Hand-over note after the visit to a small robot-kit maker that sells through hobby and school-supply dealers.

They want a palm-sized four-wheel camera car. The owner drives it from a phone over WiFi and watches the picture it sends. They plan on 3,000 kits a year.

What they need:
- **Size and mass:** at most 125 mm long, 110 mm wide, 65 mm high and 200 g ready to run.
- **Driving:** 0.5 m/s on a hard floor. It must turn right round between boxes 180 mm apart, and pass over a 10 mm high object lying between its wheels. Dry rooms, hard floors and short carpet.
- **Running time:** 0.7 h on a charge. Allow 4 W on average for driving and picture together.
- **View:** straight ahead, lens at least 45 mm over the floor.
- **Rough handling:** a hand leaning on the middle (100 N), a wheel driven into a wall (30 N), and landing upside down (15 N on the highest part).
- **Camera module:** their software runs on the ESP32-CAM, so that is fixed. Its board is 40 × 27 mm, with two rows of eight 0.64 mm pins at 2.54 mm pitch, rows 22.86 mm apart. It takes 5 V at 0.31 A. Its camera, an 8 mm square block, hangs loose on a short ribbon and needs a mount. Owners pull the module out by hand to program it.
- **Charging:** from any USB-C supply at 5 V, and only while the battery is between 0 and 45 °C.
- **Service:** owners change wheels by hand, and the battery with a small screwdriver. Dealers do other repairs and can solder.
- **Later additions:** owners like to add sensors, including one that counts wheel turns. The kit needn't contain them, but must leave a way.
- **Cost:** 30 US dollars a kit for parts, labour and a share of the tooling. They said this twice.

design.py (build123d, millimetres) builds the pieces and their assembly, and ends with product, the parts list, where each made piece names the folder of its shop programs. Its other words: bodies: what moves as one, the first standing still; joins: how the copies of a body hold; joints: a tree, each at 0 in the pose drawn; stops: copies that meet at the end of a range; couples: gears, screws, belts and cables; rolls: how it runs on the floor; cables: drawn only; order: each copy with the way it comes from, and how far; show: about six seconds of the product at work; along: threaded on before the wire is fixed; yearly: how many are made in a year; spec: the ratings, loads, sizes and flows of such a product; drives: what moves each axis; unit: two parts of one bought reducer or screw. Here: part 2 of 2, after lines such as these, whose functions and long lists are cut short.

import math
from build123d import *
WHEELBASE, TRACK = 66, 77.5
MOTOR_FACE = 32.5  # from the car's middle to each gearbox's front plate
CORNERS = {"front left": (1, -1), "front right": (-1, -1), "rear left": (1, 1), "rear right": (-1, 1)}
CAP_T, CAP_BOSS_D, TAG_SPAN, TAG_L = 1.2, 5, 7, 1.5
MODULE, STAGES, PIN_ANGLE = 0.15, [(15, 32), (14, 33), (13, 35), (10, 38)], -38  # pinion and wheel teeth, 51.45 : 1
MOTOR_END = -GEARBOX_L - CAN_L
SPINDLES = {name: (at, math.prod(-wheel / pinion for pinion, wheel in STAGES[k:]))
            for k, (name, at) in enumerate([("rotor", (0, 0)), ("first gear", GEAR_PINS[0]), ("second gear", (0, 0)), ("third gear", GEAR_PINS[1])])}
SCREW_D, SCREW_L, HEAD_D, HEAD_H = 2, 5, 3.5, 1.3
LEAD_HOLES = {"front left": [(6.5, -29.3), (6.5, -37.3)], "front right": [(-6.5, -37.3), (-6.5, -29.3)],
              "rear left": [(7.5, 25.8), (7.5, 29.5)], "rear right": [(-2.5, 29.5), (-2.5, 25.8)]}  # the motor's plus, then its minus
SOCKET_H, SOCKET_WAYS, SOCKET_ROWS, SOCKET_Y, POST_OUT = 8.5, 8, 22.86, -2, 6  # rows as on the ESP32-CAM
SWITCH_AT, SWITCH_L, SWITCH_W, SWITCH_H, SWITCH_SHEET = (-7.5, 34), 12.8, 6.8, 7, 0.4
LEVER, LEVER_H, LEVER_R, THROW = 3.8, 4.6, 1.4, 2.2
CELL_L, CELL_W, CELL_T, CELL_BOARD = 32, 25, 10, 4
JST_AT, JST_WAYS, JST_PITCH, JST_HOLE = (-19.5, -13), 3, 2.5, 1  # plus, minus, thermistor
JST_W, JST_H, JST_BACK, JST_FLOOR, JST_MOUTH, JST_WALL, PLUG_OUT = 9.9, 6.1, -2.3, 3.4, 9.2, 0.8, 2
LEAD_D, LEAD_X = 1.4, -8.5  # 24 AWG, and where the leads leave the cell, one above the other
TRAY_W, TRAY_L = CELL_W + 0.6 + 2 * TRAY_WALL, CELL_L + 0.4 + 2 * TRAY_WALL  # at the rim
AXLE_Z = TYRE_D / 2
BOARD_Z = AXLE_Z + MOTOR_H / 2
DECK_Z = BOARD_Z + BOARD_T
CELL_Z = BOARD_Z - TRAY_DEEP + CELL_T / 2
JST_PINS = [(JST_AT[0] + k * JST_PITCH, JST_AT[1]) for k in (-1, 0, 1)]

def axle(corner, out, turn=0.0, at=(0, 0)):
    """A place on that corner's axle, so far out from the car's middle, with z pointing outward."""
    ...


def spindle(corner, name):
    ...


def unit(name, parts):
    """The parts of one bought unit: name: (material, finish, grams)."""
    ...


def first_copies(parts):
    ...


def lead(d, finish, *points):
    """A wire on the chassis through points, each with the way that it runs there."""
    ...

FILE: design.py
def motor_leads(corner):
    """From the two tags to the board: bare tinned wire straight up in front, insulated wire clear of the switch and USB pins behind."""
    side, end = CORNERS[corner]
    x, wires = side * (MOTOR_FACE + MOTOR_END - TAG_L + 0.4), []
    for pole, colour, hole in zip((1, -1), ("red plastic", "black plastic"), LEAD_HOLES[corner]):
        y = (end * WHEELBASE + side * pole * TAG_SPAN) / 2
        top = [((*hole, BOARD_Z - 0.5), (0, 0, 1)), ((*hole, DECK_Z), (0, 0, 1))]
        if end < 0:
            wires.append(lead(0.5, "tin", ((x, y, AXLE_Z), (hole[0] - x, 0, 2)), *top))
        elif y < WHEELBASE / 2:
            wires.append(lead(0.7, colour, ((x, y, AXLE_Z), (hole[0] - x, 0, 1)), *top))
        else:
            wires.append(lead(0.7, colour, ((x, y, AXLE_Z), (-side, 0, -0.3)), ((x - side * 3, WHEELBASE / 2, AXLE_Z - 1.5), (0, -1, 0)),
                              ((x - side * 3, hole[1] + 3.5, AXLE_Z - 1.5), (0, -1, 0)), *top))
    return wires


def cell_lead(finish, pin):
    """From the cell's protection board, out through the tray's notch, round under its ear and forward into the plug."""
    x, z, plug = JST_PINS[pin][0], CELL_Z + (2 - pin) * LEAD_D, JST_AT[1] + JST_MOUTH + PLUG_OUT
    loop, out = (LEAD_X - x) / 2, TRAY_L / 2
    return lead(LEAD_D, finish, ((LEAD_X, CELL_L / 2, z), (0, 1, 0)), ((LEAD_X, out, z), (0, 1, 0)), ((LEAD_X - loop, out + loop, z), (-1, 0, 0)),
                ((x, out, z), AHEAD), ((x, plug + 14, z), AHEAD), ((x, plug + 2, BOARD_Z - JST_H / 2), AHEAD), ((x, plug, BOARD_Z - JST_H / 2), AHEAD))


GEARMOTOR = unit("N20 micro metal gear motor with 50:1 spur gearbox, 6 V, 420 rpm, 0.053 N m and 0.7 A stalled", {
    "Gearbox frame": ("brass", "brass", 2.2), "Motor can": ("steel", "zinc steel", 2.3), "Motor magnets": ("ferrite", "dark grey", 1.3),
    "Motor cap": ("PA6", "black plastic", 0.2), "Motor brushes": ("phosphor bronze", "tin", 0.04), "Motor rotor": ("steel and copper wire", "copper", 2.5),
    "First gear": ("steel", "steel", 0.17), "Second gear": ("steel", "steel", 0.12), "Third gear": ("steel", "steel", 0.15), "Output shaft": ("steel", "steel", 0.8)})
SOCKET = unit("socket strip, 8 ways at 2.54 mm, for 0.64 square posts, 3 A", {"Socket strip": ("PBT", "black plastic", 0.5), "Socket tails": ("phosphor bronze", "tin", 0.08)})
HEADER = unit("pin header 1x7, 2.54 mm pitch, straight", {"Header bar": ("PBT", "black plastic", 0.15), "Header pins": ("brass", "tin", 0.25)})
SWITCH = unit("slide switch SS-12D10, SPDT, 3 A, 2.2 mm travel", {
    "Switch base": ("PA6", "black plastic", 0.4), "Switch frame": ("steel", "nickel", 0.7), "Switch pins": ("brass", "tin", 0.05), "Switch lever": ("acetal", "black plastic", 0.3)})
USB = unit("USB Type-C receptacle, 6 pins, 5 V 3 A", {
    "USB shell": ("stainless steel", "nickel", 0.4), "USB insert": ("LCP", "dark grey plastic", 0.1), "USB tails": ("phosphor bronze", "tin", 0.006)})
CELL = unit("lithium polymer pouch cell 102530, 3.7 V, 800 mAh, with a 3 A protection board, a 10k thermistor and three 24 AWG leads", {
    "Cell": ("cell in aluminium foil", "aluminium", 15), "Cell protection": ("polyimide tape over a board", "yellow", 0.8)})
CAMERA_BOARD = unit("ESP32-CAM WiFi camera module, 5 V 310 mA", {
    "Camera board": ("FR4", "black plastic", 3.5), "Radio shield": ("nickel silver", "nickel", 1.2), "Camera pin bar": ("PBT", "black plastic", 0.15),
    "Camera pins": ("brass", "tin", 0.35), "Card slot": ("stainless steel", "nickel", 0.6), "Ribbon connector": ("LCP", "#ece4cc plastic", 0.2),
    "Ribbon contacts": ("phosphor bronze", "tin", 0.04), "Ribbon latch": ("LCP", "#3c4150 plastic", 0.05), "Camera board passives": ("ceramic and tin", "tin", 0.1),
    "Camera board chips": ("epoxy", "black plastic", 0.3), "Flash LED": ("epoxy", "#fff6cf plastic", 0.02)})
CAMERA = unit("OV2640 camera, 2 megapixels, on a 24-way ribbon", {
    "Camera": ("PC", "black plastic", 0.4), "Lens": ("glass", "#8c1428 plastic", 0.02), "Ribbon": ("copper on polyimide", "#c8781e plastic", 0.04)})
CAMERA["Ribbon"]["flexible"] = True

NUMBERS = {corner: n for n, corner in enumerate(CORNERS, 1)}
TRAIN = ["Motor rotor", "First gear", "Second gear", "Third gear", "Output shaft"]
STALL = 0.031  # N m at a wheel: the motor's 0.053 at 6 V, on the 3.55 V that its bridge passes
ABOVE, BELOW, AHEAD = [0, 0, 1], [0, 0, -1], [0, -1, 0]

product = {
    "name": "Four-wheel-drive WiFi camera car",
    "yearly": 3000,
    "pieces": {
        "Chassis board": {"folder": "chassis_board", "material": "FR4", "finish": "black"},
        "Saddle": {"folder": "saddle", "material": "ABS", "finish": "white plastic"},
        "Gearbox sleeve": {"folder": "gearbox_sleeve", "material": "ABS", "finish": "white plastic"},
        "Hub": {"folder": "hub", "material": "ABS", "finish": "white plastic"},
        "Tyre": {"folder": "tyre", "material": "rubber NR", "finish": "black rubber"},
        "Camera holder": {"folder": "camera_holder", "material": "ABS", "finish": "white plastic"},
        "Cell tray": {"folder": "cell_tray", "material": "ABS", "finish": "black plastic"},
        "Cell shield": {"folder": "cell_shield", "material": "PC", "finish": "black plastic"},
        "Motor pad": {"folder": "motor_pad", "material": "foam", "finish": "black foam"},
        "Cell pad": {"folder": "cell_pad", "material": "foam", "finish": "black foam"},
        "Holder pad": {"folder": "holder_pad", "material": "foam", "finish": "black foam"},
        "Camera pad": {"folder": "camera_pad", "material": "foam", "finish": "black foam"},
        "Screw": {"bought": "small pan head screw GB/T 823 M2x5, cross recess, with nylon locking patch", "material": "steel", "finish": "blackened steel", "grams": 0.2,
                  "threads": [{"male": True, "d": SCREW_D, "pitch": 0.4, "from": [0, 0, 0], "to": [0, 0, -SCREW_L]}]},
        "Nut": {"bought": "ISO4032 M2"},
        "Cell socket": {"bought": "JST XH socket S3B-XH-A, 3 ways, 3 A", "material": "PA6", "finish": "#f0ead8 plastic", "grams": 0.5},
        "Cell plug": {"bought": "JST XH plug XHP-3, 3 A, crimped on the cell's leads", "material": "PA6", "finish": "white plastic", "grams": 0.35},
        **GEARMOTOR, **SOCKET, **HEADER, **SWITCH, **USB, **CELL, **CAMERA_BOARD, **CAMERA,
    },
    "bodies": {
        "chassis": ["Chassis board-1"],
        **{f"{c} wheel": [f"Output shaft-{n}", f"Hub-{n}", f"Tyre-{n}"] for c, n in NUMBERS.items()},
        **{f"{c} {name}": [f"{piece}-{n}"] for c, n in NUMBERS.items() for name, piece in zip(SPINDLES, TRAIN)},
        "switch lever": ["Switch lever-1"],
    },
    "joins": [
        *[[f"Output shaft-{n}", f"Hub-{n}", "press"] for n in NUMBERS.values()],
        *[[f"Hub-{n}", f"Tyre-{n}", "press"] for n in NUMBERS.values()],  # the tyre is stretched on
        *[[part, "Chassis board-1", "solder"] for part in ("Socket tails-1", "Socket tails-2", "Header pins-1", "Switch pins-1", "USB shell-1", "USB tails-1", "Cell socket-1")],
        *[[f"Socket tails-{n}", f"Socket strip-{n}", "press"] for n in (1, 2)],
        *[[f"Camera pins-{n}", f"Socket strip-{n}", "press"] for n in (1, 2)],  # plugged into the strip's springs, and pulled out by hand
        ["Header pins-1", "Header bar-1", "press"], ["USB insert-1", "USB shell-1", "press"],
        ["Cell plug-1", "Cell socket-1", "press"],  # held by its contacts and a friction lock, and pulled out by hand
        ["Cell protection-1", "Cell-1", "glue"],  # welded to the cell's tabs and taped over
        ["Ribbon-1", "Camera-1", "solder"],
        *[[f"Nut-{2 * n - k}", f"Saddle-{n}", "press"] for n in NUMBERS.values() for k in (1, 0)],
        *[[f"Nut-{n}", "Cell tray-1", "press"] for n in (9, 10)],
        *[[f"Motor pad-{n}", f"Saddle-{n}", "glue"] for n in NUMBERS.values()],
        *[[f"Gearbox sleeve-{n}", f"Gearbox frame-{n}", "press"] for n in NUMBERS.values()],
        ["Cell pad-1", "Chassis board-1", "glue"], ["Cell shield-1", "Cell pad-1", "glue"],
        ["Holder pad-1", "Card slot-1", "glue"], ["Camera holder-1", "Holder pad-1", "glue"],
        ["Camera pad-1", "Camera holder-1", "glue"], ["Camera-1", "Camera pad-1", "glue"],
    ],
    "joints": [
        *[{"name": f"{c} wheel", "type": "hinge", "on": "chassis", "moves": f"{c} wheel", "at": list(axle(c, MOTOR_FACE).position), "axis": [1, 0, 0]} for c in CORNERS],
        *[{"name": f"{c} {name}", "type": "hinge", "on": "chassis", "moves": f"{c} {name}", "at": list(spindle(c, name).position), "axis": [1, 0, 0]}
          for c in CORNERS for name in SPINDLES],
        {"name": "power", "type": "slide", "on": "chassis", "moves": "switch lever", "at": [*SWITCH_AT, DECK_Z + SWITCH_H], "axis": [0, 1, 0], "range": [0, THROW]},  # on, to off
    ],
    "stops": [{"joint": "power", "at": at, "between": ["Switch lever-1", "Switch frame-1"]} for at in (0, THROW)],
    "couples": [{"follows": f"{c} {name}", "drive": f"{c} {driver}", "ratio": -wheel / pinion, "between": [f"{piece}-{n}", f"{mate}-{n}"], "unit": True}
                for c, n in NUMBERS.items()
                for name, driver, (pinion, wheel), piece, mate in reversed(list(zip(SPINDLES, [*SPINDLES, "wheel"][1:], STAGES, TRAIN, TRAIN[1:])))],
    # On the cell's 3.7 V each gearmotor runs free at 260 rpm (0.6 m/s) and stalls at 0.031 N m and 0.42 A; a tyre slips at about 0.008 N m.
    "drives": [{"joint": f"{c} wheel", "by": [f"Motor can-{n}", f"Motor rotor-{n}"], "rated": 0.008, "peak": STALL, "speed": 1560, "brake": False} for c, n in NUMBERS.items()],
    "rolls": {"along": AHEAD, "wheels": [[f"{c} wheel", f"Tyre-{n}"] for c, n in NUMBERS.items()]},
    # Supply rails
    #   VBUS   USB-C socket J1, 5 V 0.3 A: feeds the charger U1, which gives the cell 0.25 A between 0 and 45 C
    #   VBAT   cell on its plug BT1, 3.7 V, 3 A behind its own protection; through the 2.6 A resettable fuse F1 to the slide switch SW1, the only stop
    #   VM     behind the switch, 3.7 V, 2.3 A with all four motors stalled: drivers U3 and U4, boost converter U2
    #   +5V    boost converter U2, 5 V 1 A: camera board A1 (0.31 A) through its sockets, headlights, side header J3
    # Loads
    #   front right and front left motors: bridges A and B of U3, two tinned wires each
    #   rear left and rear right motors: bridges A and B of U4, a red and a black 28 AWG wire each
    #   U3 and U4 are DRV8835: 1.5 A a bridge with PWM, logic down to 2 V; a motor takes 0.47 A stalled on a full cell, and 0.9 A if reversed at full speed, so the drive software is to stop it first
    #   IO12 and IO13 work the left motors, IO14 and IO15 the right ones, IO2 the headlights; resistors hold them low at start-up
    #   There are no brakes or encoders; the drivers stop the car by shorting the motors.
    #   the cell's thermistor: its white lead, through the third pin of BT1 to the TS input of U1
    #   camera: its ribbon, latched in the connector, and on through the camera board's own tracks
    "cables": [*[wire for c in CORNERS for wire in motor_leads(c)], *[cell_lead(f"{colour} plastic", pin) for pin, colour in enumerate(("red", "black", "white"))]],
    "order": [
        {"put": ["Chassis board-1"]},
        {"put": first_copies(USB), "from": ABOVE, "travel": 10},
        {"put": first_copies(SWITCH), "from": ABOVE, "travel": 15},
        {"put": first_copies(HEADER), "from": ABOVE, "travel": 15},
        *[{"put": [f"{part}-{n}" for part in SOCKET], "from": ABOVE, "travel": 15} for n in (1, 2)],
        {"put": ["Cell socket-1"], "from": BELOW, "travel": 10},
        *[step for c, n in NUMBERS.items() for step in (
            {"group": f"{c} drive", "steps": [
                {"put": [f"Saddle-{n}"]},
                {"put": [f"Nut-{2 * n - 1}", f"Nut-{2 * n}"], "from": BELOW, "travel": 12},
                {"put": [f"Motor pad-{n}"], "from": ABOVE, "travel": 15},
                {"put": [f"{part}-{n}" for part in GEARMOTOR], "from": ABOVE, "travel": 15},
                {"put": [f"Gearbox sleeve-{n}"], "from": [CORNERS[c][0], 0, 0], "travel": 20}]},
            {"put": [f"@{c} drive"], "from": BELOW, "travel": 15},
            {"put": [f"Screw-{2 * n - 1}", f"Screw-{2 * n}"], "from": ABOVE, "travel": 12})],  # then the motor's two leads are soldered
        {"group": "camera head", "steps": [
            {"put": first_copies(CAMERA_BOARD) + ["Camera pin bar-2", "Camera pins-2"]},
            {"put": ["Holder pad-1"], "from": ABOVE, "travel": 20},
            {"put": ["Camera holder-1"], "from": ABOVE, "travel": 20},
            {"put": ["Camera pad-1"], "from": AHEAD, "travel": 20},
            {"put": first_copies(CAMERA), "path": [[0, -0.6, 0], [0, 0, 15]]}]},  # the latch is flipped up for the ribbon, and shut again
        {"put": ["@camera head"], "from": ABOVE, "travel": 20},
        *[step for c, n in NUMBERS.items() for step in (
            {"group": f"{c} tyre and hub", "steps": [{"put": [f"Hub-{n}"]}, {"put": [f"Tyre-{n}"], "from": [CORNERS[c][0], 0, 0], "travel": 20}]},
            {"put": [f"@{c} tyre and hub"], "from": [CORNERS[c][0], 0, 0], "travel": 20})],
        {"put": ["Cell pad-1"], "from": BELOW, "travel": 15},
        {"put": ["Cell shield-1"], "from": BELOW, "travel": 15},
        {"group": "cell in its tray", "steps": [
            {"put": ["Cell tray-1"]},
            {"put": ["Nut-9", "Nut-10"], "from": BELOW, "travel": 15},
            {"put": first_copies(CELL), "from": ABOVE, "travel": 15}]},
        {"put": ["@cell in its tray"], "from": BELOW, "travel": 20},
        {"put": ["Screw-9", "Screw-10"], "from": ABOVE, "travel": 12},
        {"put": ["Cell plug-1"], "path": [[0, JST_MOUTH - JST_FLOOR + 1, 0], [0, 0, -15]]},
    ],
    "show": [
        {"move": {"power": THROW}, "seconds": 0.4}, {"move": {"power": 0}, "seconds": 0.4}, {"light": True, "seconds": 0.4},
        {"move": {"roll": 200}, "seconds": 2.4}, {"move": {"roll": 0}, "seconds": 2.4},
    ],
    "spec": {
        "size": [96, 110, 57], "volts": 3.7, "watts": 4, "run_hours": 0.7,
        "grams": 160,
        "loads": [
            {"joint": "front left wheel", "newton_metres": 2 * STALL},  # reversed at full speed
            {"on": "Tyre-1", "newtons": 30, "way": [0, 1, 0]},  # into a wall at full speed
            {"on": "Camera holder-1", "newtons": 15, "way": BELOW},  # rolled over
            {"on": "Chassis board-1", "newtons": 100, "way": BELOW, "at": [0, SOCKET_Y, DECK_Z]},  # a hand leans on it
        ],
    },
}
